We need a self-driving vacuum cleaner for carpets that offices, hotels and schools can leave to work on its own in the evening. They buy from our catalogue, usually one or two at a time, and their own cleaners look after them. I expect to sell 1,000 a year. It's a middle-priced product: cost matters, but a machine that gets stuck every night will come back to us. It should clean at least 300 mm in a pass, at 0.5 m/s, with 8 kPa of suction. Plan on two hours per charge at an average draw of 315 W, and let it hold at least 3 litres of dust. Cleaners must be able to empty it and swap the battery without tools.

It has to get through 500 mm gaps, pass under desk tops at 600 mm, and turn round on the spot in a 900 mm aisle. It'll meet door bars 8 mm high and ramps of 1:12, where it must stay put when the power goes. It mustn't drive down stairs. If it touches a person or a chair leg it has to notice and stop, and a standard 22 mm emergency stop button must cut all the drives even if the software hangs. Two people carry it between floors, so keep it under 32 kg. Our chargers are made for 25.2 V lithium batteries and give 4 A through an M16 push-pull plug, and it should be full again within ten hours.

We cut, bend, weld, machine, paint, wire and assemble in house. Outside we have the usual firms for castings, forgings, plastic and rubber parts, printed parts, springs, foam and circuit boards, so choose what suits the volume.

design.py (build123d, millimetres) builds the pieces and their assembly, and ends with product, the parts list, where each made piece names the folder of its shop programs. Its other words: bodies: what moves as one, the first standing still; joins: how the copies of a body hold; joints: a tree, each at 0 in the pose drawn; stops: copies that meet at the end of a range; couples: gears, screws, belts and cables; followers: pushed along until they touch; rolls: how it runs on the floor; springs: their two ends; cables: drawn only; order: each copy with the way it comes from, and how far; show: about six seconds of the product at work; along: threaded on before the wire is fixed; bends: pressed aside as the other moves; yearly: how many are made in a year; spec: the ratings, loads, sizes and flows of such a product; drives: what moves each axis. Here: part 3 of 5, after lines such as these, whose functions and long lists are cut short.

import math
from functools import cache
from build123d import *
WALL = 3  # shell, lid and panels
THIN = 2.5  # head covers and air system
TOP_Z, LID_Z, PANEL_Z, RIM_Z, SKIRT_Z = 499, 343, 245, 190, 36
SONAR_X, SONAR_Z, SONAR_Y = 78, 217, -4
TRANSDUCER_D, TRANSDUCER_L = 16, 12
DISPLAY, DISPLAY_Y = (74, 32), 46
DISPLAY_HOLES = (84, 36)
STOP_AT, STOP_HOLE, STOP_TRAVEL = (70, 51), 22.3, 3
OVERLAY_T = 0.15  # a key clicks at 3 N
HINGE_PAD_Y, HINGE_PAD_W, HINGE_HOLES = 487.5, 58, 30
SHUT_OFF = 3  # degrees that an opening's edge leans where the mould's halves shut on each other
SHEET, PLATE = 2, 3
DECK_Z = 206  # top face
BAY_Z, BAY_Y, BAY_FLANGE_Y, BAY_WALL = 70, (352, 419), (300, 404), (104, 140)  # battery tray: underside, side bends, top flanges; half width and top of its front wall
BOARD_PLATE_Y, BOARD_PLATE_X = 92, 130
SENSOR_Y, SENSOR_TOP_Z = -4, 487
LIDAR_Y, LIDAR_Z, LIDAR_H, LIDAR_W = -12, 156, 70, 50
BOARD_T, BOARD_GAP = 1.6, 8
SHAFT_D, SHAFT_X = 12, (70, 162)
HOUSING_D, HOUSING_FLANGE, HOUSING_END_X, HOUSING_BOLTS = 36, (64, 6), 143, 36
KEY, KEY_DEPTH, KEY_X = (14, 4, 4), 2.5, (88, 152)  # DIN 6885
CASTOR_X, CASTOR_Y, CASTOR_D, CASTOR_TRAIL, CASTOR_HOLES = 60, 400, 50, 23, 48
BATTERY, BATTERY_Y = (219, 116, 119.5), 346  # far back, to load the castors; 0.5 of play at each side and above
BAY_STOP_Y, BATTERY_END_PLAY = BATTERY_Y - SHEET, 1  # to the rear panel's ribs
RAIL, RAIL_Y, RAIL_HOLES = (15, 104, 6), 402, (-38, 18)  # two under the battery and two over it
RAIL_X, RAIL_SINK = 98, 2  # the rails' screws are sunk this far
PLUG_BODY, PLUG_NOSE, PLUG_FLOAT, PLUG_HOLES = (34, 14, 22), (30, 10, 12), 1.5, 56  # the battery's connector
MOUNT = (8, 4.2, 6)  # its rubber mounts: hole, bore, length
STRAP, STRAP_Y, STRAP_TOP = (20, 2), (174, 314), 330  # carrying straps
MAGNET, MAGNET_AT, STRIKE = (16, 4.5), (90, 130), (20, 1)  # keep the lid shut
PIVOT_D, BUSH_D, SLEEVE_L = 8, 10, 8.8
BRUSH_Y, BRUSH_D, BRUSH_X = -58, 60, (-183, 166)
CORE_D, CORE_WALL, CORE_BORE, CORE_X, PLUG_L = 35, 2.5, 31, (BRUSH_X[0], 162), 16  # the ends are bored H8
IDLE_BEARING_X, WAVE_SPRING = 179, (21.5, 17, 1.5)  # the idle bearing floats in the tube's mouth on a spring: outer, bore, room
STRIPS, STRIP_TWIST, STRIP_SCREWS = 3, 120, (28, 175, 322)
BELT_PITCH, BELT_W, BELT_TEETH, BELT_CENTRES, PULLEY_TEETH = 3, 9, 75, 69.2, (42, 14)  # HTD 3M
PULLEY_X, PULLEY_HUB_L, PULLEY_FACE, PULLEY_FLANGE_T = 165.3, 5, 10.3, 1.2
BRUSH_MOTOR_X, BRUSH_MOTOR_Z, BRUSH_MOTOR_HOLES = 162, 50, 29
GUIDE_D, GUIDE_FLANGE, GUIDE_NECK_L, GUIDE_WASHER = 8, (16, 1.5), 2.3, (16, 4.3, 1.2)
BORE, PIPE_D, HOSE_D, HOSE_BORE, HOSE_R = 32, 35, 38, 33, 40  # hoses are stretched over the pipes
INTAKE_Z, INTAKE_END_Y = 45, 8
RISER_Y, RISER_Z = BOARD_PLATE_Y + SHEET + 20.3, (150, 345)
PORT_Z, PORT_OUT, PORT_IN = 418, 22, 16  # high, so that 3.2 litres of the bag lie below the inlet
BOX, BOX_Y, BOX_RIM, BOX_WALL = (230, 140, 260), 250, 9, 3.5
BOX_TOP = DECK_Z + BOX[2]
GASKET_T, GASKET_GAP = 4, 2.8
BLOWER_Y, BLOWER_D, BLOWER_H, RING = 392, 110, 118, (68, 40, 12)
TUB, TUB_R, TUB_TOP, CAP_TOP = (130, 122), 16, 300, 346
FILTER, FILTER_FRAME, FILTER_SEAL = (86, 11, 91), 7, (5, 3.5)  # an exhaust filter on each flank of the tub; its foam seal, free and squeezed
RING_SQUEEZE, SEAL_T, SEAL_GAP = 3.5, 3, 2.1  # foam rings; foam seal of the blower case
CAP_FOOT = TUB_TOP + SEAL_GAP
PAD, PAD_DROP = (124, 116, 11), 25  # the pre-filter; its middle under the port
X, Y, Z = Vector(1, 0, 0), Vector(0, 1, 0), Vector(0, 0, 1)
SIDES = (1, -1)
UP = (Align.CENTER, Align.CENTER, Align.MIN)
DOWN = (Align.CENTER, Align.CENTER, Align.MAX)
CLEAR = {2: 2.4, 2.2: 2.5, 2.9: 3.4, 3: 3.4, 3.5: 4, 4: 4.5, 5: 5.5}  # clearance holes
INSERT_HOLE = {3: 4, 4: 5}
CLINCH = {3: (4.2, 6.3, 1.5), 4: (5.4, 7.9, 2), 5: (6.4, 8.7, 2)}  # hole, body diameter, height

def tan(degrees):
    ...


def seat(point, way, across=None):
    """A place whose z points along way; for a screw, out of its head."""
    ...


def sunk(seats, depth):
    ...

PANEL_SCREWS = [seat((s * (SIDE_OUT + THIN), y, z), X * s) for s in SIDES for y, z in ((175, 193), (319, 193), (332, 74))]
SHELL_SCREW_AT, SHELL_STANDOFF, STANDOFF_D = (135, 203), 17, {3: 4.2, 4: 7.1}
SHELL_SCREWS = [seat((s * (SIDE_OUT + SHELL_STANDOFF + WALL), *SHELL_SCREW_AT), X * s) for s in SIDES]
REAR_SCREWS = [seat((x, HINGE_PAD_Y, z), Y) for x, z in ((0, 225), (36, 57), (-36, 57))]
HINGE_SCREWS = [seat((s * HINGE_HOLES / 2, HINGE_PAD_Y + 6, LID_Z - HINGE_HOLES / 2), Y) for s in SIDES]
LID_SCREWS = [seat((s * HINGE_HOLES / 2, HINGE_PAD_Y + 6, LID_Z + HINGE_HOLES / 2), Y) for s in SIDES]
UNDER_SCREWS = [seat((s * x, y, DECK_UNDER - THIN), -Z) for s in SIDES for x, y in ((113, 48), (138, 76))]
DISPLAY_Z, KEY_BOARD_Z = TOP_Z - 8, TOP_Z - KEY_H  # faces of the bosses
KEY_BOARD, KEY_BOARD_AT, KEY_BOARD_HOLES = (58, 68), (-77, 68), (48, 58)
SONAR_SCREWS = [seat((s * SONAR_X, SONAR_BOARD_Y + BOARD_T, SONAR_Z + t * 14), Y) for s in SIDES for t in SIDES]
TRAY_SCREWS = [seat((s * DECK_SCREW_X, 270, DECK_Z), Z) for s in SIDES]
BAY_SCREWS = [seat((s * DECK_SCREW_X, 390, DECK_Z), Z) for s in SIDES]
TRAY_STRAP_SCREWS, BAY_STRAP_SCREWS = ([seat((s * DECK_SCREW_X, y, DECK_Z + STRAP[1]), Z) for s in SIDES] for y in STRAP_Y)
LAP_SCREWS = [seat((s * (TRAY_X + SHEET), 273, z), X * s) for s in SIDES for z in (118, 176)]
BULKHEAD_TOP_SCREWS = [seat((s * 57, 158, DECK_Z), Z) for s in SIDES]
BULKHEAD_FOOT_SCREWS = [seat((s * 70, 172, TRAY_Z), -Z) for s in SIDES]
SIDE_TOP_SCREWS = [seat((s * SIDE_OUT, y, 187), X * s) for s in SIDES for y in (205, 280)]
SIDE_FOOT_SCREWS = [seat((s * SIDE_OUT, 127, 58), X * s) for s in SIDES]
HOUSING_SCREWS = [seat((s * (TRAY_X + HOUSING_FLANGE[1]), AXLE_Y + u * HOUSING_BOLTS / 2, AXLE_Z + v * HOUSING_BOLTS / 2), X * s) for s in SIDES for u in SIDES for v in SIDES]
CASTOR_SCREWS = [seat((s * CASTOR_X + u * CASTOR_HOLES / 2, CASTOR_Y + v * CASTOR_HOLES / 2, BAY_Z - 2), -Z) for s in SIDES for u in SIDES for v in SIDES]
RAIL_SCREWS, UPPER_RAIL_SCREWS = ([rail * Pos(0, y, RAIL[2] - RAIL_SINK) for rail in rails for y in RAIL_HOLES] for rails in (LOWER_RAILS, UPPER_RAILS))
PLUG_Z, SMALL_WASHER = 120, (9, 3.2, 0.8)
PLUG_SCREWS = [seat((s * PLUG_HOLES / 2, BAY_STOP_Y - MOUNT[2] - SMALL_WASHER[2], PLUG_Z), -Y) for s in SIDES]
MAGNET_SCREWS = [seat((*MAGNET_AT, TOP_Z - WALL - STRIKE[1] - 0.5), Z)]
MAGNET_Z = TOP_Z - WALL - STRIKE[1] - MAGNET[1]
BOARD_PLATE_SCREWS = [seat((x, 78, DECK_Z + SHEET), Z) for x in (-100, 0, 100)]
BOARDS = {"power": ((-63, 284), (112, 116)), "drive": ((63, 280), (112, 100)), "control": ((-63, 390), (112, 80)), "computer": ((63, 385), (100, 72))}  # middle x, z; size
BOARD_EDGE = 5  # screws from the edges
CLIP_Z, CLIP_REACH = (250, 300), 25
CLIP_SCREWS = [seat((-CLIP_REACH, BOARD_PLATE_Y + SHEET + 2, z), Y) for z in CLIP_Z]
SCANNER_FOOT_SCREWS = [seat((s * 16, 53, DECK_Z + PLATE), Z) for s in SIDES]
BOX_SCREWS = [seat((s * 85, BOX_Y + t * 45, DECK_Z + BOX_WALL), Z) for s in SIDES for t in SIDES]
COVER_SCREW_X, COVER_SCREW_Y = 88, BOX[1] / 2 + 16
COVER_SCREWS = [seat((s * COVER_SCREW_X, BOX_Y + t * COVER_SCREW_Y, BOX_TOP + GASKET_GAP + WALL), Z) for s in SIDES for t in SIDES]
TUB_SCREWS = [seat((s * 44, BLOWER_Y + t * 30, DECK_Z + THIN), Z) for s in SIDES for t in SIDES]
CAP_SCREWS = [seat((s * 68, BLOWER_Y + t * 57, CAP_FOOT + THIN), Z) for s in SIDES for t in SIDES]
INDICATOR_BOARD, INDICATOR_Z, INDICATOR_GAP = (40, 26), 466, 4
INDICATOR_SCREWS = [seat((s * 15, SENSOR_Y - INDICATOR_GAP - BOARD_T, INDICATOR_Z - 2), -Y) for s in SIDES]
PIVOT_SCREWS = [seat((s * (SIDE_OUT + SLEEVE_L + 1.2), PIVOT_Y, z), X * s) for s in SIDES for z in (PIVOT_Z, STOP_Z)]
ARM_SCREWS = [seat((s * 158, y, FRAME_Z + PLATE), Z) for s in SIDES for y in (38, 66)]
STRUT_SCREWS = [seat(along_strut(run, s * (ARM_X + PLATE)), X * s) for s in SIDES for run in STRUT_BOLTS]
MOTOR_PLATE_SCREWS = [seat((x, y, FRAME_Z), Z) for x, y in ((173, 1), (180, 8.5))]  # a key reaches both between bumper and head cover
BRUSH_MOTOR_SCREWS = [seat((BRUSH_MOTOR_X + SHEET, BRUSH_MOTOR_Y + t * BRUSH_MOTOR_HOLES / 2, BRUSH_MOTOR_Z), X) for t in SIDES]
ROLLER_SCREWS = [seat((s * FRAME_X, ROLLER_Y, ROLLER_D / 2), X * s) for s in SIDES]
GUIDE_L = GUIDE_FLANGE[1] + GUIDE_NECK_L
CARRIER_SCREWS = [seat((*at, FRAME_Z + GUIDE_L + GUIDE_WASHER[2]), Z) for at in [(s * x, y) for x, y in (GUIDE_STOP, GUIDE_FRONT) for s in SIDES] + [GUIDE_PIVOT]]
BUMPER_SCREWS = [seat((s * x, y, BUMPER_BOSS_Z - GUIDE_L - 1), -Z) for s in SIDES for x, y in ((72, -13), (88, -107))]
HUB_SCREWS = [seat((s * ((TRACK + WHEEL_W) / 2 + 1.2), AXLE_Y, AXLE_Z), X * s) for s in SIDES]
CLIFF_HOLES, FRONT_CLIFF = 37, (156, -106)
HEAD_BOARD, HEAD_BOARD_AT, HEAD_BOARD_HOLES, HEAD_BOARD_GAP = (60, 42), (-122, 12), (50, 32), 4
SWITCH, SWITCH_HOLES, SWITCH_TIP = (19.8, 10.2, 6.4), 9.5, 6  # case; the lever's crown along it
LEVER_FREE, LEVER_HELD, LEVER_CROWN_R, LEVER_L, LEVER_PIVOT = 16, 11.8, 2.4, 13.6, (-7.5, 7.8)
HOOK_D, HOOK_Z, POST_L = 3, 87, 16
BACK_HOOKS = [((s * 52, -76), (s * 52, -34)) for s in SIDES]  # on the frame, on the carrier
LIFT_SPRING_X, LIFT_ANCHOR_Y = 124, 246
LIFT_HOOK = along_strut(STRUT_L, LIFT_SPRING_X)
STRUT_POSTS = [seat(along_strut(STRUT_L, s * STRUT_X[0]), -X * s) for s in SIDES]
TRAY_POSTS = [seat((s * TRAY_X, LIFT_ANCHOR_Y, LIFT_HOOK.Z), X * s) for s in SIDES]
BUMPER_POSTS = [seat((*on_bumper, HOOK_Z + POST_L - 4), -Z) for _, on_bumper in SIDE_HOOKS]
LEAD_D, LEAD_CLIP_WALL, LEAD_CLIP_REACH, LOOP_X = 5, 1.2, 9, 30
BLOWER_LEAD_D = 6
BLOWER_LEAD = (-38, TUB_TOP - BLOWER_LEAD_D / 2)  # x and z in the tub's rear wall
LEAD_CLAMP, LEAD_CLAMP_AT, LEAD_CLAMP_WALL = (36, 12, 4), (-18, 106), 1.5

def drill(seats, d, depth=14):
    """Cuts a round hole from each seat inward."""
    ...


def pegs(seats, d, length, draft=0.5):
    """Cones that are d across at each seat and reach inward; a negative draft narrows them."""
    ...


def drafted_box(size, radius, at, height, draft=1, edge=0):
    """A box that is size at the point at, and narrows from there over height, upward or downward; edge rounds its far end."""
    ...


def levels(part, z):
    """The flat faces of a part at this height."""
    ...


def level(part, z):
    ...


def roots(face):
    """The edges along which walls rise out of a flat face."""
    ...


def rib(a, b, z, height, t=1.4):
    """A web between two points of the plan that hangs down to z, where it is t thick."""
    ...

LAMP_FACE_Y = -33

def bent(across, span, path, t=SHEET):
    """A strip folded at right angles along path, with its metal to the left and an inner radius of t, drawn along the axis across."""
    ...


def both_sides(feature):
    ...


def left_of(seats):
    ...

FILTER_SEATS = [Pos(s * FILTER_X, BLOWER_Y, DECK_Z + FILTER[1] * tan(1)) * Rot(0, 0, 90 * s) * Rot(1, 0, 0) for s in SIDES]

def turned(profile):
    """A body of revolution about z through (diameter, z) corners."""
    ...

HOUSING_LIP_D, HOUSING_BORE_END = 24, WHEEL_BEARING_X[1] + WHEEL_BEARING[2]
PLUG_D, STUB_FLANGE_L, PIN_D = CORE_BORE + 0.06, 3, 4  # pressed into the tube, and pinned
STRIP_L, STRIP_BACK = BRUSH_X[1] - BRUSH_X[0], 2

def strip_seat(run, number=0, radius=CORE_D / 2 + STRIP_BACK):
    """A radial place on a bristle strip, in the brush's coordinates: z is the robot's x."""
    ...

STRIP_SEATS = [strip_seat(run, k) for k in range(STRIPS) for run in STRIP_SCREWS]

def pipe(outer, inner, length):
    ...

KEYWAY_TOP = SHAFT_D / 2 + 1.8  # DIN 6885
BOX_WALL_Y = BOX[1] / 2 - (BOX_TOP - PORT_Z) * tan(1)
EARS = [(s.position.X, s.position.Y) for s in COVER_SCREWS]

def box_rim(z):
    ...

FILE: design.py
@cache
def make_dust_cover():
    under = BOX_TOP + GASKET_GAP
    with BuildPart() as cover:
        extrude(box_rim(under), amount=WALL)
        for inset, way, mode in ((BOX_WALL + 0.5, 1, Mode.ADD), (BOX_WALL + 2.5, -1, Mode.SUBTRACT)):  # a skirt that centres it
            add(drafted_box((BOX[0] - 2 * inset, BOX[1] - 2 * inset), 16 - inset, (0, BOX_Y, under), -8, way), mode=mode)
        for x, size in ((0, (BOX[0], 2.2)), *((x, (2.2, BOX[1] + 4)) for x in (-COVER_SCREW_X, 0, COVER_SCREW_X))):  # ribs against gasket and vacuum, and the grip
            add(drafted_box(size, 0.6, (x, BOX_Y, under + WALL), 18, 0.7))
        add(pegs([seat((*at, BOX_TOP), -Z) for at in EARS], 8, GASKET_GAP))
        drill(COVER_SCREWS, CLEAR[4], 8)
    return cover.part


@cache
def make_gasket():
    with BuildPart() as gasket:
        with BuildSketch():
            RectangleRounded(BOX[0] + 2 * BOX_RIM - 2, BOX[1] + 2 * BOX_RIM - 2, 15 + BOX_RIM)
            RectangleRounded(BOX[0] - 4, BOX[1] - 4, 14, mode=Mode.SUBTRACT)
        extrude(amount=GASKET_T)
    return gasket.part


PORT_FLANGE, PORT_ROOT_R = (50, 2.2), 0.8


@cache
def make_inlet_port():
    """Passes through the dust box's drafted wall into the bag's collar, and takes a hose outside."""
    with BuildPart() as port:
        with Locations((0, 0, PORT_FLANGE[1])):
            Cylinder(PORT_FLANGE[0] / 2, PORT_FLANGE[1] + 1, align=DOWN)
        split(bisect_by=Plane(origin=(0, 0, 0.05), z_dir=(-tan(1), 0, 1)), keep=Keep.TOP)
        add(turned([(0, -PORT_IN), (PIPE_D - 2 * (PORT_IN + 1) * tan(0.6), -PORT_IN), (PIPE_D, 1), (PIPE_D + 0.1, PORT_FLANGE[1]), (PIPE_D - 0.3, PORT_OUT), (0, PORT_OUT)]))
        fillet([edge for face in port.faces().filter_by(GeomType.PLANE) for edge in roots(face)], PORT_ROOT_R)
        add(turned([(0, -PORT_IN), (BORE - 0.4 + 2 * (PORT_IN + 2) * tan(0.6), -PORT_IN), (BORE - 0.4, PORT_FLANGE[1]), (BORE, PORT_OUT), (0, PORT_OUT)]), mode=Mode.SUBTRACT)
    return port.part


TRAY_MOUTH, TRAY_WALL, PAD_SQUEEZE = -26, 2, 1.5


@cache
def filter_tray(inset):
    """Lies on the inside of the box's leaning wall, with its mouth toward -z; x points up."""
    size = [side + 2 * (TRAY_WALL - PAD_SQUEEZE - inset) for side in PAD[:2]]
    with BuildPart() as tray:
        add(drafted_box(size, 5 - inset, (-PAD_DROP, 0, TRAY_MOUTH), -TRAY_MOUTH))
        split(bisect_by=Plane(origin=(0, 0, -BOX_WALL - 0.05 - inset), z_dir=(-tan(1), 0, 1)), keep=Keep.BOTTOM)
        fillet(tray.faces().sort_by(Axis.Z)[-1].edges(), 1.5 * TRAY_WALL - inset)
    return tray.part


@cache
def pad_way():
    """The pre-filter slides in from above, over the tray's top wall, and lies on that wall's edge."""
    return drafted_box((40, PAD[1] - 2 * PAD_SQUEEZE), 1, (PAD[0] / 2 - PAD_DROP, 0, TRAY_MOUTH), PAD[2], SHUT_OFF)


@cache
def make_outlet_port():
    """A tray whose pegs hold the pre-filter off the wall, so that air passes all of it; the spigot takes the cuff outside."""
    with BuildPart() as port:
        add([filter_tray(0), turned([(0, -5), (PIPE_D + 0.1, -5), (PIPE_D - 0.4, PORT_OUT), (0, PORT_OUT)])])
        fillet(roots(max(port.faces(), key=lambda face: len(face.inner_wires()))), PORT_ROOT_R)
        add([filter_tray(TRAY_WALL), pad_way()], mode=Mode.SUBTRACT)
        tips = [seat((x - PAD_DROP, y, TRAY_MOUTH + PAD[2]), -Z) for x in (-42, -14, 14, 42) for y in (-39, -13, 13, 39) if math.hypot(x - PAD_DROP, y) > 23]
        add(pegs(tips, 2.6, 12, 1) & filter_tray(1))
        add(turned([(0, -7), (BORE - 0.6, -7), (BORE, PORT_OUT), (0, PORT_OUT)]), mode=Mode.SUBTRACT)
    return port.part


TUB_FLOOR, SOCKET_ROOT_R = DECK_Z + THIN, 0.8
EXHAUST = (FILTER[0] - 2 * FILTER_FRAME, FILTER[2] - 2 * FILTER_FRAME)


def case_flange(z):
    with BuildSketch(Plane.XY.offset(z)) as flange:
        with Locations((0, BLOWER_Y)):
            RectangleRounded(TUB[0] + 5, TUB[1] + 5, TUB_R + 2.5)
        with Locations(*[(0, s.position.Y) for s in left_of(CAP_SCREWS)]):
            SlotCenterToCenter(2 * CAP_SCREWS[0].position.X, 12)
    return flange.sketch


@cache
def case_body(inset, rim, end):
    """The blower's tub, which reaches down from its rim, or its cap, which reaches up."""
    past = math.copysign(0.01 * bool(inset), end - rim)
    return drafted_box((TUB[0] - 2 * inset, TUB[1] - 2 * inset), TUB_R - inset, (0, BLOWER_Y, rim - past), end - rim - math.copysign(inset, end - rim) + past, edge=THIN - inset / 2)


def tub_body(inset):
    return case_body(inset, TUB_TOP, DECK_Z)


def cap_body(inset):
    return case_body(inset, CAP_FOOT, CAP_TOP)


def ring_socket(z, way):
    """Centres a foam ring."""
    return turned([(RING[0] + 0.2, z), (RING[0] + 3.8, z), (RING[0] + 3.6, z + 5 * way), (RING[0] + 0.4, z + 5 * way)]).moved(Pos(0, BLOWER_Y))


def socket_roots(part, z):
    return levels(part, z).edges().filter_by(GeomType.CIRCLE).filter_by(lambda edge: edge.radius > RING[0] / 2)


@cache
def exhaust_window():
    """In the tub's left flank."""
    with BuildPart() as window:
        with BuildSketch(Plane.YZ.offset(TUB[0] / 2 - 5)):
            with Locations((BLOWER_Y, FILTER_SEATS[0].position.Z + FILTER[2] / 2)):
                RectangleRounded(*EXHAUST, 2)
        extrude(amount=60, taper=-0.7)
    return window.part


@cache
def lead_notch():
    """The blower's lead fills it, and the case's seal shuts it from above."""
    with BuildPart() as notch:
        with BuildSketch(Plane.XZ.offset(6 - BLOWER_Y - TUB[1] / 2)):
            with Locations(BLOWER_LEAD):
                Circle(BLOWER_LEAD_D / 2 + 0.05)
                Trapezoid(BLOWER_LEAD_D + 0.1, BLOWER_LEAD_D, 90 + SHUT_OFF, align=(Align.CENTER, Align.MIN))
        extrude(amount=-50)
    return notch.part


@cache
def make_blower_tub():
    bosses, guides = sunk(CAP_SCREWS, THIN + SEAL_GAP), [BLOWER_Y + t * (FILTER[0] / 2 + 1.4) for t in SIDES]
    with BuildPart() as tub:
        add(tub_body(0))
        extrude(case_flange(TUB_TOP), amount=-THIN)
        fillet(roots(level(tub.part, TUB_TOP - THIN)), THIN / 2)
        add(pegs(bosses, 9.2, 10, -0.5))
        add([rib((s * (TUB[0] / 2 - 2), y), (s * (TUB[0] / 2 + 9), y), TUB_TOP - 40, 40) for s in SIDES for y in guides])  # the exhaust filters slide down between these
        add([tub_body(THIN), *both_sides(exhaust_window()), lead_notch()], mode=Mode.SUBTRACT)
        add(ring_socket(TUB_FLOOR, 1))
        fillet(socket_roots(tub.part, TUB_FLOOR), SOCKET_ROOT_R)
        drill(bosses, INSERT_HOLE[4], 8)
        drill(TUB_SCREWS, CLEAR[4], 4)
    return tub.part


DOME_D, DOME_TOP = 54, PORT_Z + 24
DOME_INLET = [seat((0, BOX_Y + BOX_WALL_Y + PORT_OUT + 2, PORT_Z), -Y)]


def dome_body(inset):
    with BuildPart() as dome:
        add(pegs([seat((0, BLOWER_Y, DOME_TOP - inset), Z)], DOME_D - 2 * inset - 2, DOME_TOP - inset - CAP_TOP + 2 * inset, 1))
        fillet(dome.faces().sort_by(Axis.Z)[-1].edges(), 1.5 * THIN - inset)
    return dome.part


def inlet_bore():
    return pegs(DOME_INLET, BORE, 42, -0.5)


@cache
def make_blower_cap():
    with BuildPart() as cap:
        add([cap_body(0), dome_body(0)])
        extrude(case_flange(CAP_FOOT), amount=THIN)
        fillet(roots(level(cap.part, CAP_TOP)) + roots(level(cap.part, CAP_FOOT + THIN)), THIN / 2)
        add(pegs(DOME_INLET, PIPE_D - 0.3, 36))
        add([cap_body(THIN), dome_body(THIN), inlet_bore()], mode=Mode.SUBTRACT)
        add([ring_socket(CAP_TOP - THIN, -1), pegs([s * Rot(180, 0, 0) for s in sunk(CAP_SCREWS, THIN + SEAL_GAP)], 8, SEAL_GAP)])
        fillet(socket_roots(cap.part, CAP_TOP - THIN), SOCKET_ROOT_R)
        drill(CAP_SCREWS, CLEAR[4], 6)
    return cap.part


@cache
def make_case_seal():
    with BuildPart() as seal:
        with BuildSketch():
            RectangleRounded(TUB[0] + 2 * THIN, TUB[1] + 2 * THIN, TUB_R + THIN)
            RectangleRounded(TUB[0] - 2 * THIN, TUB[1] - 2 * THIN, TUB_R - THIN, mode=Mode.SUBTRACT)
        extrude(amount=SEAL_T)
    return seal.part


@cache
def make_filter_seal():
    with BuildPart() as seal:
        with BuildSketch():
            RectangleRounded(FILTER[0], FILTER[2], 2)
            RectangleRounded(*EXHAUST, 2, mode=Mode.SUBTRACT)
        extrude(amount=FILTER_SEAL[0])
    return seal.part


@cache
def make_blower_ring():
    return pipe(*RING)


# ================================================================ springs and boards
def tension_spring(span, wire, **sizes):
    """span: between the middles of its two posts."""
    return dict(wire=wire, **sizes, fitted_length=round(span + HOOK_D + wire, 2))


BUMPER_SPRING = tension_spring(BACK_HOOKS[0][1][1] - BACK_HOOKS[0][0][1], 0.7, outer=6, active_coils=36, free_length=36.5)
LIFT_SPRING = tension_spring(LIFT_ANCHOR_Y - LIFT_HOOK.Y, 0.9, outer=9, active_coils=60, free_length=68)  # leaves 25 N on the rollers


def coil(spring):
    length, loop = spring["fitted_length"], (HOOK_D + spring["wire"]) / 2
    with BuildPart() as tube:
        add(pipe(spring["outer"], spring["outer"] - 2 * spring["wire"], length))
        with Locations((0, 0, loop), (0, 0, length - loop)):
            Cylinder(HOOK_D / 2, 2 * spring["outer"], rotation=(90, 0, 0), mode=Mode.SUBTRACT)
    return tube.part


@cache
def make_bumper_spring():
    return coil(BUMPER_SPRING)


@cache
def make_lift_spring():
    return coil(LIFT_SPRING)


BOARD_CORNER_R = 4
SONAR_BOARD = (48, 38)
BOARD_SHAPES = {  # size, screw holes, their diameter
    **{name: ((w, h), [(s * (w / 2 - BOARD_EDGE), t * (h / 2 - BOARD_EDGE)) for s in SIDES for t in SIDES], 3.2) for name, (_, (w, h)) in BOARDS.items()},
    "key": (KEY_BOARD, [(s * KEY_BOARD_HOLES[0] / 2, t * KEY_BOARD_HOLES[1] / 2) for s in SIDES for t in SIDES], 2.7),
    "sonar": (SONAR_BOARD, [(0, s.position.Z - SONAR_Z) for s in left_of(SONAR_SCREWS)], 2.7),
    "head": (HEAD_BOARD, [(s * HEAD_BOARD_HOLES[0] / 2, t * HEAD_BOARD_HOLES[1] / 2) for s in SIDES for t in SIDES], 3.2),
    "indicator": (INDICATOR_BOARD, [(s.position.X, s.position.Z - INDICATOR_Z) for s in INDICATOR_SCREWS], 3.2),
}


def bare_board(size, holes, d):
    with BuildPart() as board:
        with BuildSketch():
            RectangleRounded(*size, BOARD_CORNER_R)
            with Locations(*holes):
                Circle(d / 2, mode=Mode.SUBTRACT)
        extrude(amount=BOARD_T)
    return board.part


@cache
def make_power_board():
    return bare_board(*BOARD_SHAPES["power"])


@cache
def make_drive_board():
    return bare_board(*BOARD_SHAPES["drive"])


@cache
def make_control_board():
    return bare_board(*BOARD_SHAPES["control"])


@cache
def make_key_board():
    return bare_board(*BOARD_SHAPES["key"])


@cache
def make_sonar_board():
    return bare_board(*BOARD_SHAPES["sonar"])


@cache
def make_head_board():
    return bare_board(*BOARD_SHAPES["head"])


@cache
def make_indicator_board():
    return bare_board(*BOARD_SHAPES["indicator"])


# ================================================================ bought: fasteners and machine parts
SCREW_HEADS = {  # diameter, height
    "ISO7380": {3: (5.7, 1.65), 4: (7.6, 2.2), 5: (9.5, 2.75)},
    "ISO7045": {2: (4, 1.6), 3: (5.6, 2.4), 4: (8, 3.1)},
    "ISO4762": {5: (8.5, 5)},
    "TAPPING": {2.2: (4.2, 1.83), 2.9: (5.5, 2.41), 3.5: (6.6, 2.9)},
}

@cache
def make_screw(standard, d, length):
    point = (0.2 * d, -length), (d, 0.8 * d - length)
    shank = [(0, -length), *(point if standard == "TAPPING" else ((0.76 * d, -length), (d, 0.12 * d - length)))]
    if standard == "ISO10642":
        head, top = [(d, -0.62 * d), (2.24 * d, 0)], 0
    else:
        across, top = SCREW_HEADS[standard][d]
        crown = {"ISO7380": ((1, 0.15), (0.85, 0.55), (0.45, 1)), "ISO4762": ((1, 0.9), (0.9, 1))}.get(standard, ((1, 0.5), (0.6, 1)))
        head = [(d, 0), (across, 0), *((across * f, top * g) for f, g in crown)]
    with BuildPart() as screw:
        add(turned([*shank, *head, (0, top)]))
        with BuildSketch(Plane.XY.offset(top)):
            if standard in ("ISO7045", "TAPPING"):
                Rectangle(0.9 * d, 0.2 * d)
                Rectangle(0.2 * d, 0.9 * d)
            else:
                RegularPolygon(0.3 * d if standard != "ISO4762" else 0.4 * d, 6, major_radius=False)
        extrude(amount=-0.4 * d, mode=Mode.SUBTRACT)
    return screw.part


@cache
def make_set_screw(length):
    with BuildPart() as screw:
        Cylinder(1.5, length, align=DOWN)
        with BuildSketch():
            RegularPolygon(0.75, 6, major_radius=False)
        extrude(amount=-1.5, mode=Mode.SUBTRACT)
    return screw.part


@cache
def make_thumb_screw(length, neck=6, knob=3.5):
    top = neck + knob
    with BuildPart() as screw:
        add(turned([(0, -length), (3, -length), (4, 0.5 - length), (4, 0), (8, 0), (8, neck), (16, neck), (16, top), (0, top)]))
        with Locations((0, 0, neck)):
            with PolarLocations(8.2, 20):
                Box(0.9, 0.9, knob + 0.5, rotation=(0, 0, 45), align=UP, mode=Mode.SUBTRACT)
    return screw.part


@cache
def make_clinch_nut(m):
    hole, body, height = CLINCH[m]
    return turned([(m, -0.9), (hole, -0.9), (hole, 0), (body, 0), (body, height), (m, height)])


@cache
def make_standoff(m, length):
    return pipe(STANDOFF_D[m], m, length)


@cache
def make_stud(length):
    return turned([(0, 0), (HOOK_D, 0), (HOOK_D, length - 0.36), (2.3, length), (0, length)])


@cache
def make_insert(m, length):
    return turned([(m, -length), (INSERT_HOLE[m], -length), (INSERT_HOLE[m], 0), (m, 0)])


@cache
def make_lock_nut(m):
    flats, body, height = {3: (5.5, 2.4, 4), 5: (8, 4.7, 6.2)}[m]
    with BuildPart() as nut:
        with BuildSketch():
            RegularPolygon(flats / 2, 6, major_radius=False)
        extrude(amount=body)
        Cylinder(flats / 2 - 0.3, height, align=UP)
        Cylinder(m / 2, height, align=UP, mode=Mode.SUBTRACT)
    return nut.part


@cache
def make_small_nut():
    return make_panel_nut(4, 2, 1.6)


@cache
def make_wave_spring():
    (outer, bore, room), t = WAVE_SPRING, 0.25
    with BuildPart() as spring:
        with BuildSketch(Plane.XZ):
            with BuildLine():
                bows = [ThreePointArc((-outer / 2 - 0.1, z), (0, z + room + 0.2 - t), (outer / 2 + 0.1, z)) for z in (0, t)]
                for end in (0, 1):
                    Line(bows[0] @ end, bows[1] @ end)
            make_face()
        extrude(amount=outer, both=True)
        add(pipe(outer, bore, 2 * room), mode=Mode.INTERSECT)
    return spring.part


@cache
def make_magnet():
    d, h = MAGNET
    return turned([(CLEAR[3], 0), (d, 0), (d, h), (6.72 + 1, h), (CLEAR[3], h - 0.5 - (6.72 - CLEAR[3]) / 2)])


@cache
def make_strike():
    with BuildPart() as disc:
        Cylinder(STRIKE[0] / 2, STRIKE[1], align=UP)
    return disc.part


@cache
def make_strap():
    """A webbing loop for one hand; its feet lie on z = 0."""
    (width, t), half, top = STRAP, (STRAP_Y[1] - STRAP_Y[0]) / 2, STRAP_TOP - DECK_Z
    side = [(half + 10, 0), (half - 12, 0), (half - 12, top - t)]
    with BuildPart() as strap:
        add(bent("x", (-width / 2, width / 2), [(-y, z) for y, z in side] + side[::-1], t))
        drill([seat((0, s * half, t), Z) for s in SIDES], CLEAR[5], t)
    return strap.part


@cache
def make_lead_clamp():
    """Hangs from z = 0; its leads run along y."""
    (width, length, height), wall = LEAD_CLAMP, LEAD_CLAMP_WALL
    with BuildPart() as clamp:
        with BuildSketch(Plane.XZ):
            with Locations((0, -wall - height / 2)):
                Rectangle(width + 2 * wall, height + 2 * wall)
                Rectangle(width, height, mode=Mode.SUBTRACT)
        extrude(amount=length / 2, both=True)
    return clamp.part


@cache
def make_ring(outer, inner, length):
    """Washers and spacer rings."""
    return pipe(outer, inner, length)


@cache
def make_spring_post():
    return turned([(0, -5.5), (4, -5.5), (4, 0), (7, 0), (7, 2), (HOOK_D, 2), (HOOK_D, POST_L + 3), (6, POST_L + 3), (6, POST_L + 4), (0, POST_L + 4)])


@cache
def make_spring_pin():
    with BuildPart() as pin:
        Cylinder(PIN_D / 2, CORE_D)
        chamfer(pin.edges().filter_by(GeomType.CIRCLE), 0.5)
        Cylinder(PIN_D / 2 - 0.8, CORE_D, mode=Mode.SUBTRACT)
    return pin.part


@cache
def make_key():
    with BuildPart() as key:
        with BuildSketch():
            SlotOverall(KEY[0], KEY[1])
        extrude(amount=KEY[2])
    return key.part


@cache
def make_inner_ring(bore, outer, width):
    land = bore + 0.32 * (outer - bore)
    return turned([(bore + 0.6, 0), (land, 0), (land, width), (bore + 0.6, width), (bore, width - 0.3), (bore, 0.3)])


@cache
def make_outer_ring(bore, outer, width):
    inner = bore + 0.32 * (outer - bore) + 0.1
    return turned([(inner, 0), (outer - 0.6, 0), (outer, 0.3), (outer, width - 0.3), (outer - 0.6, width), (inner, width)])


@cache
def make_bush():
    return turned([(PIVOT_D, -4.5), (BUSH_D - 0.5, -4.5), (BUSH_D, -3.7), (BUSH_D, 0), (15, 0), (15, 1), (PIVOT_D, 1)])


@cache
def make_grommet(hole, bore):
    half = SHEET / 2
    lip = [(hole, half), (2 * hole - bore, half), (2 * hole - bore - 1, half + 2), (bore, half + 2)]
    return turned(lip + [(d, -z) for d, z in lip[::-1]])


def p_clip(bore, middle, reach, m):
    """Its loop runs along y, middle above z = 0, on which both legs lie."""
    with BuildPart() as clip:
        with BuildSketch(Plane.XZ):
            with Locations((0, middle)):
                Circle(middle - 0.01)
            Rectangle(reach + m + 2, 2, align=Align.MIN)
            with Locations((0, middle)):
                Circle(bore / 2, mode=Mode.SUBTRACT)
        extrude(amount=1.5 * m, both=True)
        drill([seat((reach, 0, 2), Z)], CLEAR[m], 3)
    return clip.part


@cache
def make_pipe_clip():
    return p_clip(PIPE_D, RISER_Y - BOARD_PLATE_Y - SHEET, CLIP_REACH, 5)


@cache
def make_lead_clip(bore):
    return p_clip(bore, bore / 2 + LEAD_CLIP_WALL, LEAD_CLIP_REACH, 3)


def pitch_radius(teeth):
    return teeth * BELT_PITCH / (2 * math.pi)


PULLEY_L = PULLEY_HUB_L + PULLEY_FACE + 2 * PULLEY_FLANGE_T
BELT_LEAN = math.asin((pitch_radius(PULLEY_TEETH[0]) - pitch_radius(PULLEY_TEETH[1])) / BELT_CENTRES)
BELT_RUN = BELT_CENTRES * math.cos(BELT_LEAN)
BELT_LAND, BELT_BACK, BELT_TOOTH = 0.38, 0.8, ((0.35, 1.15), (0.65, 0.94), (0.88, 0.55), (1, 0))


@cache
def make_pulley(teeth, bore, hub):
    r = pitch_radius(teeth) - BELT_LAND
    with BuildSketch() as groove:
        Polygon((0.3, 1), (-1.28, 0.92), (-1.28, -0.92), (0.3, -1), align=None)
        fillet(groove.vertices().sort_by(Axis.X)[:2], 0.88)
    with BuildPart() as pulley:
        with BuildSketch(Plane.XY.offset(PULLEY_HUB_L + PULLEY_FLANGE_T)):
            Circle(r)
            with PolarLocations(r, teeth):
                add(groove.sketch, mode=Mode.SUBTRACT)
        extrude(amount=PULLEY_FACE)
        with Locations((0, 0, PULLEY_HUB_L), (0, 0, PULLEY_L - PULLEY_FLANGE_T)):
            Cylinder(r + 2, PULLEY_FLANGE_T, align=UP)
        Cylinder(hub / 2, PULLEY_HUB_L, align=UP)
        Cylinder(bore / 2, PULLEY_L, align=UP, mode=Mode.SUBTRACT)
        drill([seat((hub / 2, 0, PULLEY_HUB_L / 2), X)], 3, hub / 2)
    return pulley.part


def on_belt(s, h):
    """The point that lies s along the loop, clockwise from the top of the large pulley, and h outside the pitch line."""
    (r1, r2), a = map(pitch_radius, PULLEY_TEETH), BELT_LEAN
    if s < BELT_RUN:
        return (r1 + h) * math.sin(a) + s * math.cos(a), (r1 + h) * math.cos(a) - s * math.sin(a)
    s -= BELT_RUN
    if s < r2 * (math.pi - 2 * a):
        t = math.pi / 2 - a - s / r2
        return BELT_CENTRES + (r2 + h) * math.cos(t), (r2 + h) * math.sin(t)
    s -= r2 * (math.pi - 2 * a)
    if s < BELT_RUN:
        return BELT_CENTRES + (r2 + h) * math.sin(a) - s * math.cos(a), -(r2 + h) * math.cos(a) - s * math.sin(a)
    t = a - math.pi / 2 - (s - BELT_RUN) / r1
    return (r1 + h) * math.cos(t), (r1 + h) * math.sin(t)


@cache
def make_belt():
    half = [(u, -BELT_LAND - depth) for u, depth in BELT_TOOTH]
    tooth = [(-u, h) for u, h in half[::-1]] + half
    with BuildPart() as belt:
        with BuildSketch():
            (r1, r2), a = (pitch_radius(n) + BELT_BACK for n in PULLEY_TEETH), BELT_LEAN
            top1, top2 = (r1 * math.sin(a), r1 * math.cos(a)), (BELT_CENTRES + r2 * math.sin(a), r2 * math.cos(a))
            with BuildLine():
                Line(top1, top2)
                ThreePointArc(top2, (BELT_CENTRES + r2, 0), (top2[0], -top2[1]))
                Line((top2[0], -top2[1]), (top1[0], -top1[1]))
                ThreePointArc((top1[0], -top1[1]), (-r1, 0), top1)
            make_face()
            Polygon(*[on_belt((k + 0.5) * BELT_PITCH + u, h) for k in range(BELT_TEETH) for u, h in tooth][::-1], align=None, mode=Mode.SUBTRACT)
        extrude(amount=BELT_W / 2, both=True)
    return belt.part


@cache
def make_bristle_strip():
    """A helical nylon strip with a row of tufts."""
    runs = [3 + k * (STRIP_L - 6) / 49 for k in range(50)]
    with BuildPart() as strip:
        with BuildSketch(Plane.XY.offset(BRUSH_X[0]), mode=Mode.PRIVATE) as back:
            with BuildLine():
                arcs = [CenterArc((0, 0), r, 14, 32) for r in (CORE_D / 2 + 0.02, CORE_D / 2 + STRIP_BACK)]
                for end in (0, 1):
                    Line(arcs[0] @ end, arcs[1] @ end)
            make_face()
        add(Solid.extrude_linear_with_rotation(back.sketch.face(), (0, 0, 0), (0, 0, STRIP_L), STRIP_TWIST))
        with Locations(*[strip_seat(run, 0, CORE_D / 2 + 1) for run in runs if min(abs(run - at) for at in STRIP_SCREWS) > 5.5]):
            Cone(1.8, 2.8, (BRUSH_D - CORE_D) / 2 - 1.15, rotation=(0, 0, 45), align=UP)
        drill(STRIP_SEATS[: len(STRIP_SCREWS)], CLEAR[2.9], 3)
    return strip.part


# ================================================================ bought: motors, castors, hinge
GEARHEAD, GEARHEAD_OFFSET, OUTPUT_D = (62, 116, 40), 54, 20
MOTOR, BRAKE, ENCODER = (60, 30), (50, 20), (44, 12)  # across, long


@cache
def make_gear_motor():
    """A flat gearhead with its brushless motor, brake and encoder; the origin lies on the output's axis in the mounting face."""
    w, h, depth = GEARHEAD
    with BuildPart() as case:
        with BuildSketch():
            with Locations((0, GEARHEAD_OFFSET / 2)):
                RectangleRounded(w, h, 6)
        extrude(amount=-depth)
        with BuildSketch(Plane.XY.offset(-depth)):
            with Locations((0, GEARHEAD_OFFSET)):
                RectangleRounded(MOTOR[0], MOTOR[0], 9)
        extrude(amount=-MOTOR[1])
        with Locations((0, GEARHEAD_OFFSET, -depth - MOTOR[1])):
            Cylinder(BRAKE[0] / 2, BRAKE[1], align=DOWN)
            Cylinder(ENCODER[0] / 2, BRAKE[1] + ENCODER[1], align=DOWN)
        Cylinder(OUTPUT_D / 2 + 0.05, depth - 1.5, align=DOWN, mode=Mode.SUBTRACT)
        Cylinder(HOUSING_LIP_D / 2, 1, align=DOWN, mode=Mode.SUBTRACT)
        with GridLocations(HOUSING_BOLTS, HOUSING_BOLTS, 2, 2):
            Cylinder(2.5, 11, align=DOWN, mode=Mode.SUBTRACT)
    return case.part


@cache
def make_gear_output():
    with BuildPart() as output:
        with BuildSketch(Plane.XY.offset(-1)):
            Circle(OUTPUT_D / 2)
            Circle(SHAFT_D / 2, mode=Mode.SUBTRACT)
            Rectangle(KEY[1], KEYWAY_TOP, align=(Align.CENTER, Align.MIN), mode=Mode.SUBTRACT)
        extrude(amount=2.6 - GEARHEAD[2])
    return output.part


@cache
def make_brush_motor():
    with BuildPart() as case:
        add(turned([(0, -78), (40, -78), (42, -77), (42, -1), (40, 0), (17.5, 0), (17.5, 2.5), (5.05, 2.5), (5.05, -4), (30.2, -4), (30.2, -68), (0, -68)]))
        with Locations(*[(t * BRUSH_MOTOR_HOLES / 2, 0, 0) for t in SIDES]):
            Cylinder(4, 9, align=DOWN)
            Cylinder(2, 8, align=DOWN, mode=Mode.SUBTRACT)
    return case.part


@cache
def make_brush_rotor():
    return turned([(0, -67.9), (30, -67.9), (30, -10), (5, -10), (5, PULLEY_X + PULLEY_L - BRUSH_MOTOR_X), (0, PULLEY_X + PULLEY_L - BRUSH_MOTOR_X)])


FAN_H = 37


@cache
def make_blower():
    """Stands on its rear boss; draws in at the top and blows out under its fan housing."""
    low, nose = BLOWER_H - FAN_H, RING[1] - 0.2
    with BuildPart() as case:
        add(turned([(0, -6), (nose, -6), (nose, 0), (70, 0), (70, low), (BLOWER_D, low), (BLOWER_D, BLOWER_H - 5), (BLOWER_D - 16, BLOWER_H), (nose, BLOWER_H), (nose, BLOWER_H + 8),
                    (34, BLOWER_H + 8), (34, BLOWER_H - 4.5), (BLOWER_D - 17, BLOWER_H - 4.5), (BLOWER_D - 4, BLOWER_H - 8), (BLOWER_D - 4, low + 3), (8.1, low + 3), (8.1, 20), (0, 20)]))
        with Locations((0, 0, low)):
            with PolarLocations(44, 10):
                Cylinder(7.5, 3, align=UP, mode=Mode.SUBTRACT)
    return case.part


@cache
def make_impeller():
    low = BLOWER_H - 20
    with BuildPart() as fan:
        add(turned([(0, 20.1), (8, 20.1), (8, low), (90, low), (90, low + 1.5), (0, low + 1.5)]))
        with Locations((0, 0, low + 1)):
            with PolarLocations(32, 9):
                Box(26, 1, 14, rotation=(0, 0, 35), align=UP)
    return fan.part


CASTOR_H, CASTOR_HUB = BAY_Z, 25


@cache
def make_castor_plate():
    with BuildPart() as plate:
        with BuildSketch():
            RectangleRounded(60, 60, 5)
            with GridLocations(CASTOR_HOLES, CASTOR_HOLES, 2, 2):
                Circle(3.1, mode=Mode.SUBTRACT)
        extrude(amount=-2)
        add(turned([(0, -2), (29, -2), (37, -5.6), (8, -5.6), (8, -12.2), (11.6, -12.2), (8, -14), (0, -14)]))
    return plate.part


@cache
def make_castor_fork():
    axle = CASTOR_D / 2 - CASTOR_H
    with BuildPart() as fork:
        add(bent("x", (-50, 25), [(CASTOR_HUB / 2 + 2, axle - 10), (CASTOR_HUB / 2 + 2, -10), (-CASTOR_HUB / 2 - 2, -10), (-CASTOR_HUB / 2 - 2, axle - 10)]))
        with BuildSketch(Plane.XZ):
            Polygon((20, -9), (-20, -9), (-CASTOR_TRAIL - 7, axle - 3), (-CASTOR_TRAIL - 2, axle - 7), (-CASTOR_TRAIL + 5, axle - 6), (20, -18), align=None)
        extrude(amount=30, both=True, mode=Mode.INTERSECT)
        add(turned([(0, -10), (40, -10), (37, -5.8), (0, -5.8)]))
        Cylinder(4.1, 14, align=DOWN, mode=Mode.SUBTRACT)
        with Locations((-CASTOR_TRAIL, 0, axle)):
            Cylinder(3, CASTOR_HUB + 10, rotation=(90, 0, 0))
    return fork.part


@cache
def make_castor_wheel():
    face = [(6.2, CASTOR_HUB / 2 - 0.2), (14, CASTOR_HUB / 2 - 0.2), (14, 5), (37, 5), (37, 10), (CASTOR_D - 6, 10), (CASTOR_D, 7)]
    return turned(face + [(d, -z) for d, z in face[::-1]])


HINGE_L, HINGE_T, HINGE_BARREL, HINGE_PIN, LID_OPEN = 50, 6, 13, 6, 100


def hinge_leaf(way, barrels):
    """A leaf on z = 0 that reaches along y to the side way; the pin runs along x."""
    r = HINGE_BARREL / 2
    with BuildPart() as leaf:
        with BuildSketch():
            with Locations((0, way * (HINGE_L / 2 + r + 0.3) / 2)):
                RectangleRounded(HINGE_L, HINGE_L / 2 - r - 0.3, 2)
            for low, high in barrels:
                with Locations(((low + high) / 2, way * 5)):
                    Rectangle(high - low, 10)
        extrude(amount=HINGE_T)
        for low, high in barrels:
            with Locations(((low + high) / 2, 0, r)):
                Cylinder(r, high - low, rotation=(0, 90, 0))
        with Locations(*[(s * HINGE_HOLES / 2, way * HINGE_HOLES / 2, HINGE_T) for s in SIDES]):
            CounterSinkHole(2.65, 5.6, counter_sink_angle=90)
    return leaf.part


@cache
def make_hinge_fixed():
    """With the pin, and a wedge on which the moving leaf lands when the lid is fully open."""
    r, a = HINGE_BARREL / 2, math.radians(LID_OPEN)
    along, off = Vector(math.cos(a), math.sin(a)), Vector(math.sin(a), -math.cos(a)) * (r - HINGE_T)
    landing = [Vector(0, r) + along * run + off for run in (r + 0.6, 14)]
    with BuildPart() as leaf:
        add(hinge_leaf(-1, [(-8, 8)]))
        with BuildSketch(Plane.YZ):
            Polygon((0, r), (off.X, r + off.Y), *landing, (-14, HINGE_T - 1), (-3, HINGE_T - 1), align=None)
        extrude(amount=8, both=True)
        with Locations((0, 0, r)):
            Cylinder(HINGE_PIN / 2, HINGE_L - 1, rotation=(0, 90, 0))
    return leaf.part


@cache
def make_hinge_moving():
    with BuildPart() as leaf:
        add(hinge_leaf(1, [(-HINGE_L / 2, -8.2), (8.2, HINGE_L / 2)]))
        with Locations((0, 0, HINGE_BARREL / 2)):
            Cylinder(HINGE_PIN / 2 + 0.02, HINGE_L, rotation=(0, 90, 0), mode=Mode.SUBTRACT)
    return leaf.part


# ================================================================ bought: air path
def hose(path, outer, bore):
    """A hose along a path of (y, z) corners in the robot's middle plane."""
    with BuildPart() as tube:
        with BuildLine(Plane.YZ) as line:
            FilletPolyline(*path, radius=HOSE_R)
        start, way = Vector(0, *path[0]), Vector(0, *path[1]) - Vector(0, *path[0])
        with BuildSketch(Plane(origin=start, z_dir=way, x_dir=X)):
            Circle(outer / 2)
            Circle(bore / 2, mode=Mode.SUBTRACT)
        sweep(path=line.line)
    return tube.part


@cache
def make_lower_hose():
    """A stretch hose, so that it follows the head; it hangs from the riser by a cuff."""
    with BuildPart() as lower:
        add(hose([(INTAKE_END_Y - 20, INTAKE_Z), (RISER_Y, INTAKE_Z), (RISER_Y, RISER_Z[0])], HOSE_D - 1, HOSE_BORE + 1))
        with Locations((0, RISER_Y, RISER_Z[0] - 3)):
            add(pipe(HOSE_D, HOSE_BORE, 23))
    return lower.part


@cache
def make_upper_hose():
    return hose([(RISER_Y, RISER_Z[1] - 20), (RISER_Y, PORT_Z), (BOX_Y - BOX_WALL_Y - PORT_FLANGE[1] - 0.5, PORT_Z)], HOSE_D, HOSE_BORE)


CUFF_L = 40


@cache
def make_cuff():
    return pipe(HOSE_D, HOSE_BORE, CUFF_L)


@cache
def make_dust_bag():
    front, low, top = BOX_Y - BOX_WALL_Y + BOX_WALL + 4, DECK_Z + 8, PORT_Z + 32
    with BuildPart() as bag:
        for inset, mode in ((0, Mode.ADD), (1, Mode.SUBTRACT)):
            with BuildSketch(Plane.YZ):
                with Locations((front + inset, low + inset)):
                    RectangleRounded(91 - 2 * inset, top - low - 2 * inset, 9 - inset, align=Align.MIN)
            extrude(amount=98 - inset, both=True, mode=mode)
        with Locations((0, front, PORT_Z)):
            Box(80, 1.5, 56, align=(Align.CENTER, Align.MAX, Align.CENTER))  # card collar
        drill([seat((0, front - 2, PORT_Z), -Y)], PIPE_D - 0.3, 5)
    return bag.part


@cache
def make_pre_filter():
    with BuildPart() as pad:
        with BuildSketch():
            RectangleRounded(*PAD[:2], 4.5)
        extrude(amount=PAD[2])
    return pad.part


@cache
def make_exhaust_filter():
    with BuildPart() as pleats:
        Box(*FILTER, align=(Align.CENTER, Align.MAX, Align.MIN))
        with Locations((0, -FILTER[1], FILTER[2] / 2), (0, 0, FILTER[2] / 2)):
            with GridLocations(6, 0, 12, 1):
                Box(3, 3, EXHAUST[1], rotation=(0, 0, 45), mode=Mode.SUBTRACT)
        with Locations((0, -FILTER[1], FILTER[2])):  # pull tab
            Box(30, 1.5, 25, align=(Align.CENTER, Align.MIN, Align.MIN))
    return pleats.part


# ================================================================ bought: electrics
BATTERY_Z = BAY_Z + SHEET + RAIL[2]


@cache
def make_battery():
    with BuildPart() as pack:
        with Locations((0, BATTERY_Y, BATTERY_Z)):
            Box(*BATTERY, align=(Align.CENTER, Align.MIN, Align.MIN))
        fillet(pack.edges().filter_by(Axis.Z), 8)
        chamfer(pack.faces().filter_by(Axis.Z).edges(), 2)
        with Locations((0, BATTERY_Y, PLUG_Z)):
            Box(PLUG_NOSE[0] + 0.2, 2 * PLUG_NOSE[1] + 1, PLUG_NOSE[2] + 0.2, mode=Mode.SUBTRACT)
        with BuildSketch(Plane.XY.offset(BATTERY_Z + 70)):  # handle
            with Locations((0, BATTERY_Y + BATTERY[1])):
                RectangleRounded(96, 52, 12)
                RectangleRounded(82, 38, 6, mode=Mode.SUBTRACT)
        extrude(amount=16)
    return pack.part


@cache
def make_battery_plug():
    """Its ears hang in two rubber mounts, and its body stands 1 clear of the battery."""
    with BuildPart() as plug:
        with Locations((0, BATTERY_Y - 1, PLUG_Z)):
            Box(*PLUG_BODY, align=(Align.CENTER, Align.MAX, Align.CENTER))
            Box(PLUG_NOSE[0], PLUG_NOSE[1] + 1, PLUG_NOSE[2], align=(Align.CENTER, Align.MIN, Align.CENTER))
        chamfer(plug.faces().sort_by(Axis.Y)[-1].edges(), 2)
        with BuildSketch(Plane.XZ.offset(MOUNT[2] / 2 - BAY_STOP_Y)):
            with Locations((0, PLUG_Z)):
                SlotCenterToCenter(PLUG_HOLES, 2 * MOUNT[0])
        extrude(amount=SHEET / 2, both=True)
        drill(PLUG_SCREWS, MOUNT[0], MOUNT[2])
    return plug.part


LIDAR_BASE_H, LIDAR_CAP_H = 34, 6


@cache
def make_lidar():
    """Hangs upside down; z = 0 is its mounting face."""
    with BuildPart() as scanner:
        with BuildSketch():
            RectangleRounded(LIDAR_W, LIDAR_W, 4)
        extrude(amount=-LIDAR_BASE_H)
        add(turned([(0, -LIDAR_BASE_H), (39, -LIDAR_BASE_H), (34, LIDAR_CAP_H - LIDAR_H), (0, LIDAR_CAP_H - LIDAR_H)]))
        with GridLocations(40, 40, 2, 2):
            Cylinder(1.5, 7, align=DOWN, mode=Mode.SUBTRACT)
    return scanner.part


@cache
def make_lidar_cap():
    return turned([(0, -LIDAR_H), (32.5, -LIDAR_H), (34.5, 1 - LIDAR_H), (34.5, LIDAR_CAP_H - LIDAR_H), (0, LIDAR_CAP_H - LIDAR_H)])


@cache
def make_camera():
    """z points forward from the bracket."""
    with BuildPart() as camera:
        with BuildSketch():
            RectangleRounded(36, 36, 3)
        extrude(amount=13)
        add(turned([(0, 13), (31, 13), (31, 26.5), (29, 27), (19, 25.5), (18, 26.5), (14, 26.5), (13, 24.5), (7, 24.5), (4, 25.5), (0, 25.8)]))
        with GridLocations(24, 0, 2, 1):
            Cylinder(1.5, 6, align=UP, mode=Mode.SUBTRACT)
    return camera.part


LAMP_BODY_L = SENSOR_Y - LAMP_FACE_Y - 4


@cache
def make_lamp():
    with BuildPart() as lamp:
        Cylinder(12, LAMP_BODY_L, align=UP)
        with GridLocations(14, 0, 2, 1):
            Cylinder(1.5, 6, align=UP, mode=Mode.SUBTRACT)
    return lamp.part


@cache
def make_lamp_lens():
    return turned([(0, LAMP_BODY_L), (20, LAMP_BODY_L), (20, LAMP_BODY_L + 5), (15, LAMP_BODY_L + 7), (8, LAMP_BODY_L + 8), (0, LAMP_BODY_L + 8.3)])


@cache
def make_transducer():
    return turned([(0, 0), (TRANSDUCER_D, 0), (TRANSDUCER_D, TRANSDUCER_L), (13, TRANSDUCER_L), (13, TRANSDUCER_L - 1.5), (7, TRANSDUCER_L - 2.5), (0, TRANSDUCER_L - 1)])


@cache
def make_display_board():
    return bare_board((DISPLAY_HOLES[0] + 6, DISPLAY_HOLES[1] + 6), [(s * DISPLAY_HOLES[0] / 2, t * DISPLAY_HOLES[1] / 2) for s in SIDES for t in SIDES], CLEAR[2.2])


@cache
def make_display_glass():
    with BuildPart() as glass:
        with Locations((0, 0, BOARD_T)):
            Box(DISPLAY[0] - 0.2, DISPLAY[1] - 0.2, TOP_Z + OVERLAY_T - DISPLAY_Z, align=UP)
    return glass.part


STOP_GRIP, STOP_THREAD = WALL + OVERLAY_T, 13


@cache
def make_stop_body():
    return turned([(0, -STOP_THREAD), (21, -STOP_THREAD), (22, 1 - STOP_THREAD), (21, 1 - STOP_THREAD), (21, 2.5 - STOP_THREAD), (22, 2.5 - STOP_THREAD), (22, 0), (43, 0), (43, 3), (40, 3), (40, 4.5), (14.1, 4.5), (14.1, -8), (0, -8)])


@cache
def make_stop_head():
    return turned([(0, -8 + STOP_TRAVEL), (14, -8 + STOP_TRAVEL), (14, 8), (43.2, 8), (43.2, 3.3), (45, 3.3), (45, 9.5), (43, 11), (24, 11.6), (0, 11.8)])


@cache
def make_panel_nut(across, bore, height):
    with BuildPart() as nut:
        with BuildSketch():
            RegularPolygon(across / 2, 6, major_radius=False)
            Circle(bore / 2, mode=Mode.SUBTRACT)
        extrude(amount=height)
    return nut.part


@cache
def make_stop_contacts():
    with BuildPart() as contacts:
        with Locations((0, 0, -STOP_THREAD)):
            Box(29, 29, 6, align=DOWN)
            with GridLocations(10, 0, 2, 1):
                Box(9.7, 36, 32, align=DOWN)
        with BuildSketch(Plane.XZ):  # two hooks that snap into the body's groove
            with Locations((0, -STOP_THREAD)):
                Polygon((11.1, -1), (12.1, -1), (12.1, 2.4), (11.1, 2.4), (10.6, 1.4), (10.6, 1.05), (11.1, 1.05), align=None)
            mirror(about=Plane.YZ)
        extrude(amount=2.5, both=True)
    return contacts.part


@cache
def make_computer():
    size, holes, d = BOARD_SHAPES["computer"]
    with BuildPart() as computer:
        add(bare_board(size, holes, d))
        Box(size[0] - 22, size[1] - 4, 14, align=UP)
        with Locations((0, 0, 14)):
            with GridLocations(7, 0, 11, 1):
                Box(2, size[1] - 12, 12, align=UP)
    return computer.part


@cache
def make_cliff_sensor():
    with BuildPart() as sensor:
        with BuildSketch():
            SlotCenterToCenter(CLIFF_HOLES, 7.5)
            with GridLocations(CLIFF_HOLES, 0, 2, 1):
                Circle(1.6, mode=Mode.SUBTRACT)
        extrude(amount=1.5)
        Box(29.5, 13, 11.5, align=UP)
        with GridLocations(20, 0, 2, 1):
            Cylinder(3.5, 13.5, align=UP)
    return sensor.part


@cache
def make_microswitch():
    """The origin lies between the holes, at half its thickness."""
    length, height, thick = SWITCH
    with BuildPart() as switch:
        with Locations((0, -2.9, 0)):
            Box(length, height, thick, align=(Align.CENTER, Align.MIN, Align.CENTER))
            with GridLocations(8, 0, 3, 1):
                Box(0.5, 6.4, 3.2, align=(Align.CENTER, Align.MAX, Align.CENTER))
        with GridLocations(SWITCH_HOLES, 0, 2, 1):
            Cylinder(1.175, thick, mode=Mode.SUBTRACT)
    return switch.part


@cache
def make_switch_lever():
    """Reaches along x from its pivot, and ends in a crown."""
    with BuildPart() as lever:
        with BuildSketch():
            with Locations((LEVER_L, 0)):
                Circle(LEVER_CROWN_R)
                Circle(LEVER_CROWN_R - 0.3, mode=Mode.SUBTRACT)
            split(bisect_by=Plane.XZ, keep=Keep.BOTTOM)
            Rectangle(LEVER_L - LEVER_CROWN_R + 0.3, 0.3, align=(Align.MIN, Align.CENTER))
            Circle(0.48)
        extrude(amount=1.8, both=True)
    return lever.part


def lever_angle(reach):
    return math.degrees(math.asin((reach - LEVER_PIVOT[1] - LEVER_CROWN_R) / LEVER_L))


@cache
def make_main_switch():
    with BuildPart() as switch:
        add(turned([(0, -14), (19.8, -14), (19.8, -6), (20.8, -SHEET - 0.1), (19.8, -SHEET - 0.1), (19.8, 0), (23, 0), (23, 2), (16.6, 2), (15, 5), (0, 4)]))
        with Locations((0, 0, -14)):
            with GridLocations(0, 7, 1, 2):
                Box(6.3, 0.8, 8, align=DOWN)
    return switch.part


@cache
def make_charge_socket():
    with BuildPart() as socket:
        add(turned([(0, -9.5), (16, -9.5), (16, -SHEET - 2.5), (19, -SHEET - 2.5), (19, -SHEET), (16, -SHEET), (16, 9.5), (14, 9.5), (14, 1), (12, 1), (12, 8.5), (0, 8.5)]))
        with PolarLocations(3.8, 3):  # its contacts lie sunk in the insulator
            Cylinder(1, 9, align=UP, mode=Mode.SUBTRACT)
            Cylinder(1, 14, align=DOWN)
    return socket.part


# ================================================================ fixings
# Each group: its screw, the seats, and what it goes into: the nut, and how far that lies under the head.
M5, M4, M3 = "Clinch nut M5", "Clinch nut M4", "Clinch nut M3"
FIXINGS = {
    "tray": ("Button screw M5x8", TRAY_SCREWS, M5, 2 * SHEET),
    "lap": ("Button screw M5x8", LAP_SCREWS, M5, 2 * SHEET),
    "bay": ("Button screw M5x8", BAY_SCREWS, M5, 2 * SHEET),
    "castor": ("Button screw M5x8", CASTOR_SCREWS, M5, 2 + SHEET),
    "bulkhead top": ("Button screw M5x8", BULKHEAD_TOP_SCREWS, M5, 2 * SHEET),
    "bulkhead foot": ("Button screw M5x8", BULKHEAD_FOOT_SCREWS, M5, 2 * SHEET),
    "side top": ("Button screw M5x8", SIDE_TOP_SCREWS, M5, PLATE + SHEET),
    "side foot": ("Button screw M5x8", SIDE_FOOT_SCREWS, M5, PLATE + SHEET),
    "arm": ("Button screw M5x8", ARM_SCREWS, M5, PLATE + SHEET),
    "clip": ("Button screw M5x8", CLIP_SCREWS, M5, 2 + SHEET),
    "housing": ("Cap screw M5x16", HOUSING_SCREWS, None, 0),
    "hub": ("Button screw M5x12", HUB_SCREWS, None, 0),
    "tray strap": ("Button screw M5x12", TRAY_STRAP_SCREWS, M5, STRAP[1] + 2 * SHEET),
    "bay strap": ("Button screw M5x12", BAY_STRAP_SCREWS, M5, STRAP[1] + 2 * SHEET),
    "pivot": ("Button screw M5x16", PIVOT_SCREWS, M5, 1.2 + SLEEVE_L + PLATE),
    "hinge": ("Countersunk screw M5x16", HINGE_SCREWS, M5, HINGE_T + WALL + SHEET),
    "lid": ("Countersunk screw M5x20", LID_SCREWS, "Lock nut M5", HINGE_T + WALL + 1.2),
    "box": ("Button screw M4x10", BOX_SCREWS, M4, BOX_WALL + SHEET),
    "tub": ("Button screw M4x8", TUB_SCREWS, M4, THIN + SHEET),
    "carrier": ("Button screw M4x10", CARRIER_SCREWS, M4, GUIDE_WASHER[2] + GUIDE_L + SHEET),
    "bumper": ("Button screw M4x10", BUMPER_SCREWS, "Insert M4", 1 + GUIDE_L),
    "blower cap": ("Button screw M4x10", CAP_SCREWS, "Insert M4", THIN + SEAL_GAP),
    "board plate": ("Button screw M4x8", BOARD_PLATE_SCREWS, M4, 2 * SHEET),
    "scanner foot": ("Button screw M4x8", SCANNER_FOOT_SCREWS, M4, PLATE + SHEET),
    "under-cover": ("Button screw M4x8", UNDER_SCREWS, M4, THIN + SHEET),
    "strut": ("Button screw M4x8", STRUT_SCREWS, "Insert M4", PLATE),
    "motor plate": ("Button screw M4x8", MOTOR_PLATE_SCREWS, M4, 2 * SHEET),
    "brush motor": ("Button screw M4x8", BRUSH_MOTOR_SCREWS, None, 0),
    "roller": ("Button screw M4x8", ROLLER_SCREWS, None, 0),
    "panel": ("Panel screw M4x8", PANEL_SCREWS, M4, THIN + PLATE),
    "shell": ("Panel screw M4x8", SHELL_SCREWS, "Standoff M4x20", WALL + SHELL_STANDOFF + PLATE),
    "rear top": ("Thumb screw M4x8", REAR_SCREWS[:1], M4, WALL + SHEET),
    "rear foot": ("Thumb screw M4x8", REAR_SCREWS[1:], M4, WALL + SHEET),
    "dust cover": ("Thumb screw M4x12", COVER_SCREWS, "Insert M4", WALL + GASKET_GAP),

    "strut post": ("Spring post", STRUT_POSTS, "Insert M4", 0),
    "bumper post": ("Spring post", BUMPER_POSTS, "Insert M4", 0),
    "tray post": ("Spring post", TRAY_POSTS, M4, SHEET),
    "rail": ("Countersunk screw M3x8", RAIL_SCREWS, M3, RAIL[2] - RAIL_SINK + SHEET),
    "upper rail": ("Countersunk screw M3x10", UPPER_RAIL_SCREWS, M3, RAIL[2] - RAIL_SINK + 2 * SHEET),
    "magnet": ("Countersunk screw M3x8", MAGNET_SCREWS, M3, MAGNET_SCREWS[0].position.Z - MAGNET_Z + SHEET),
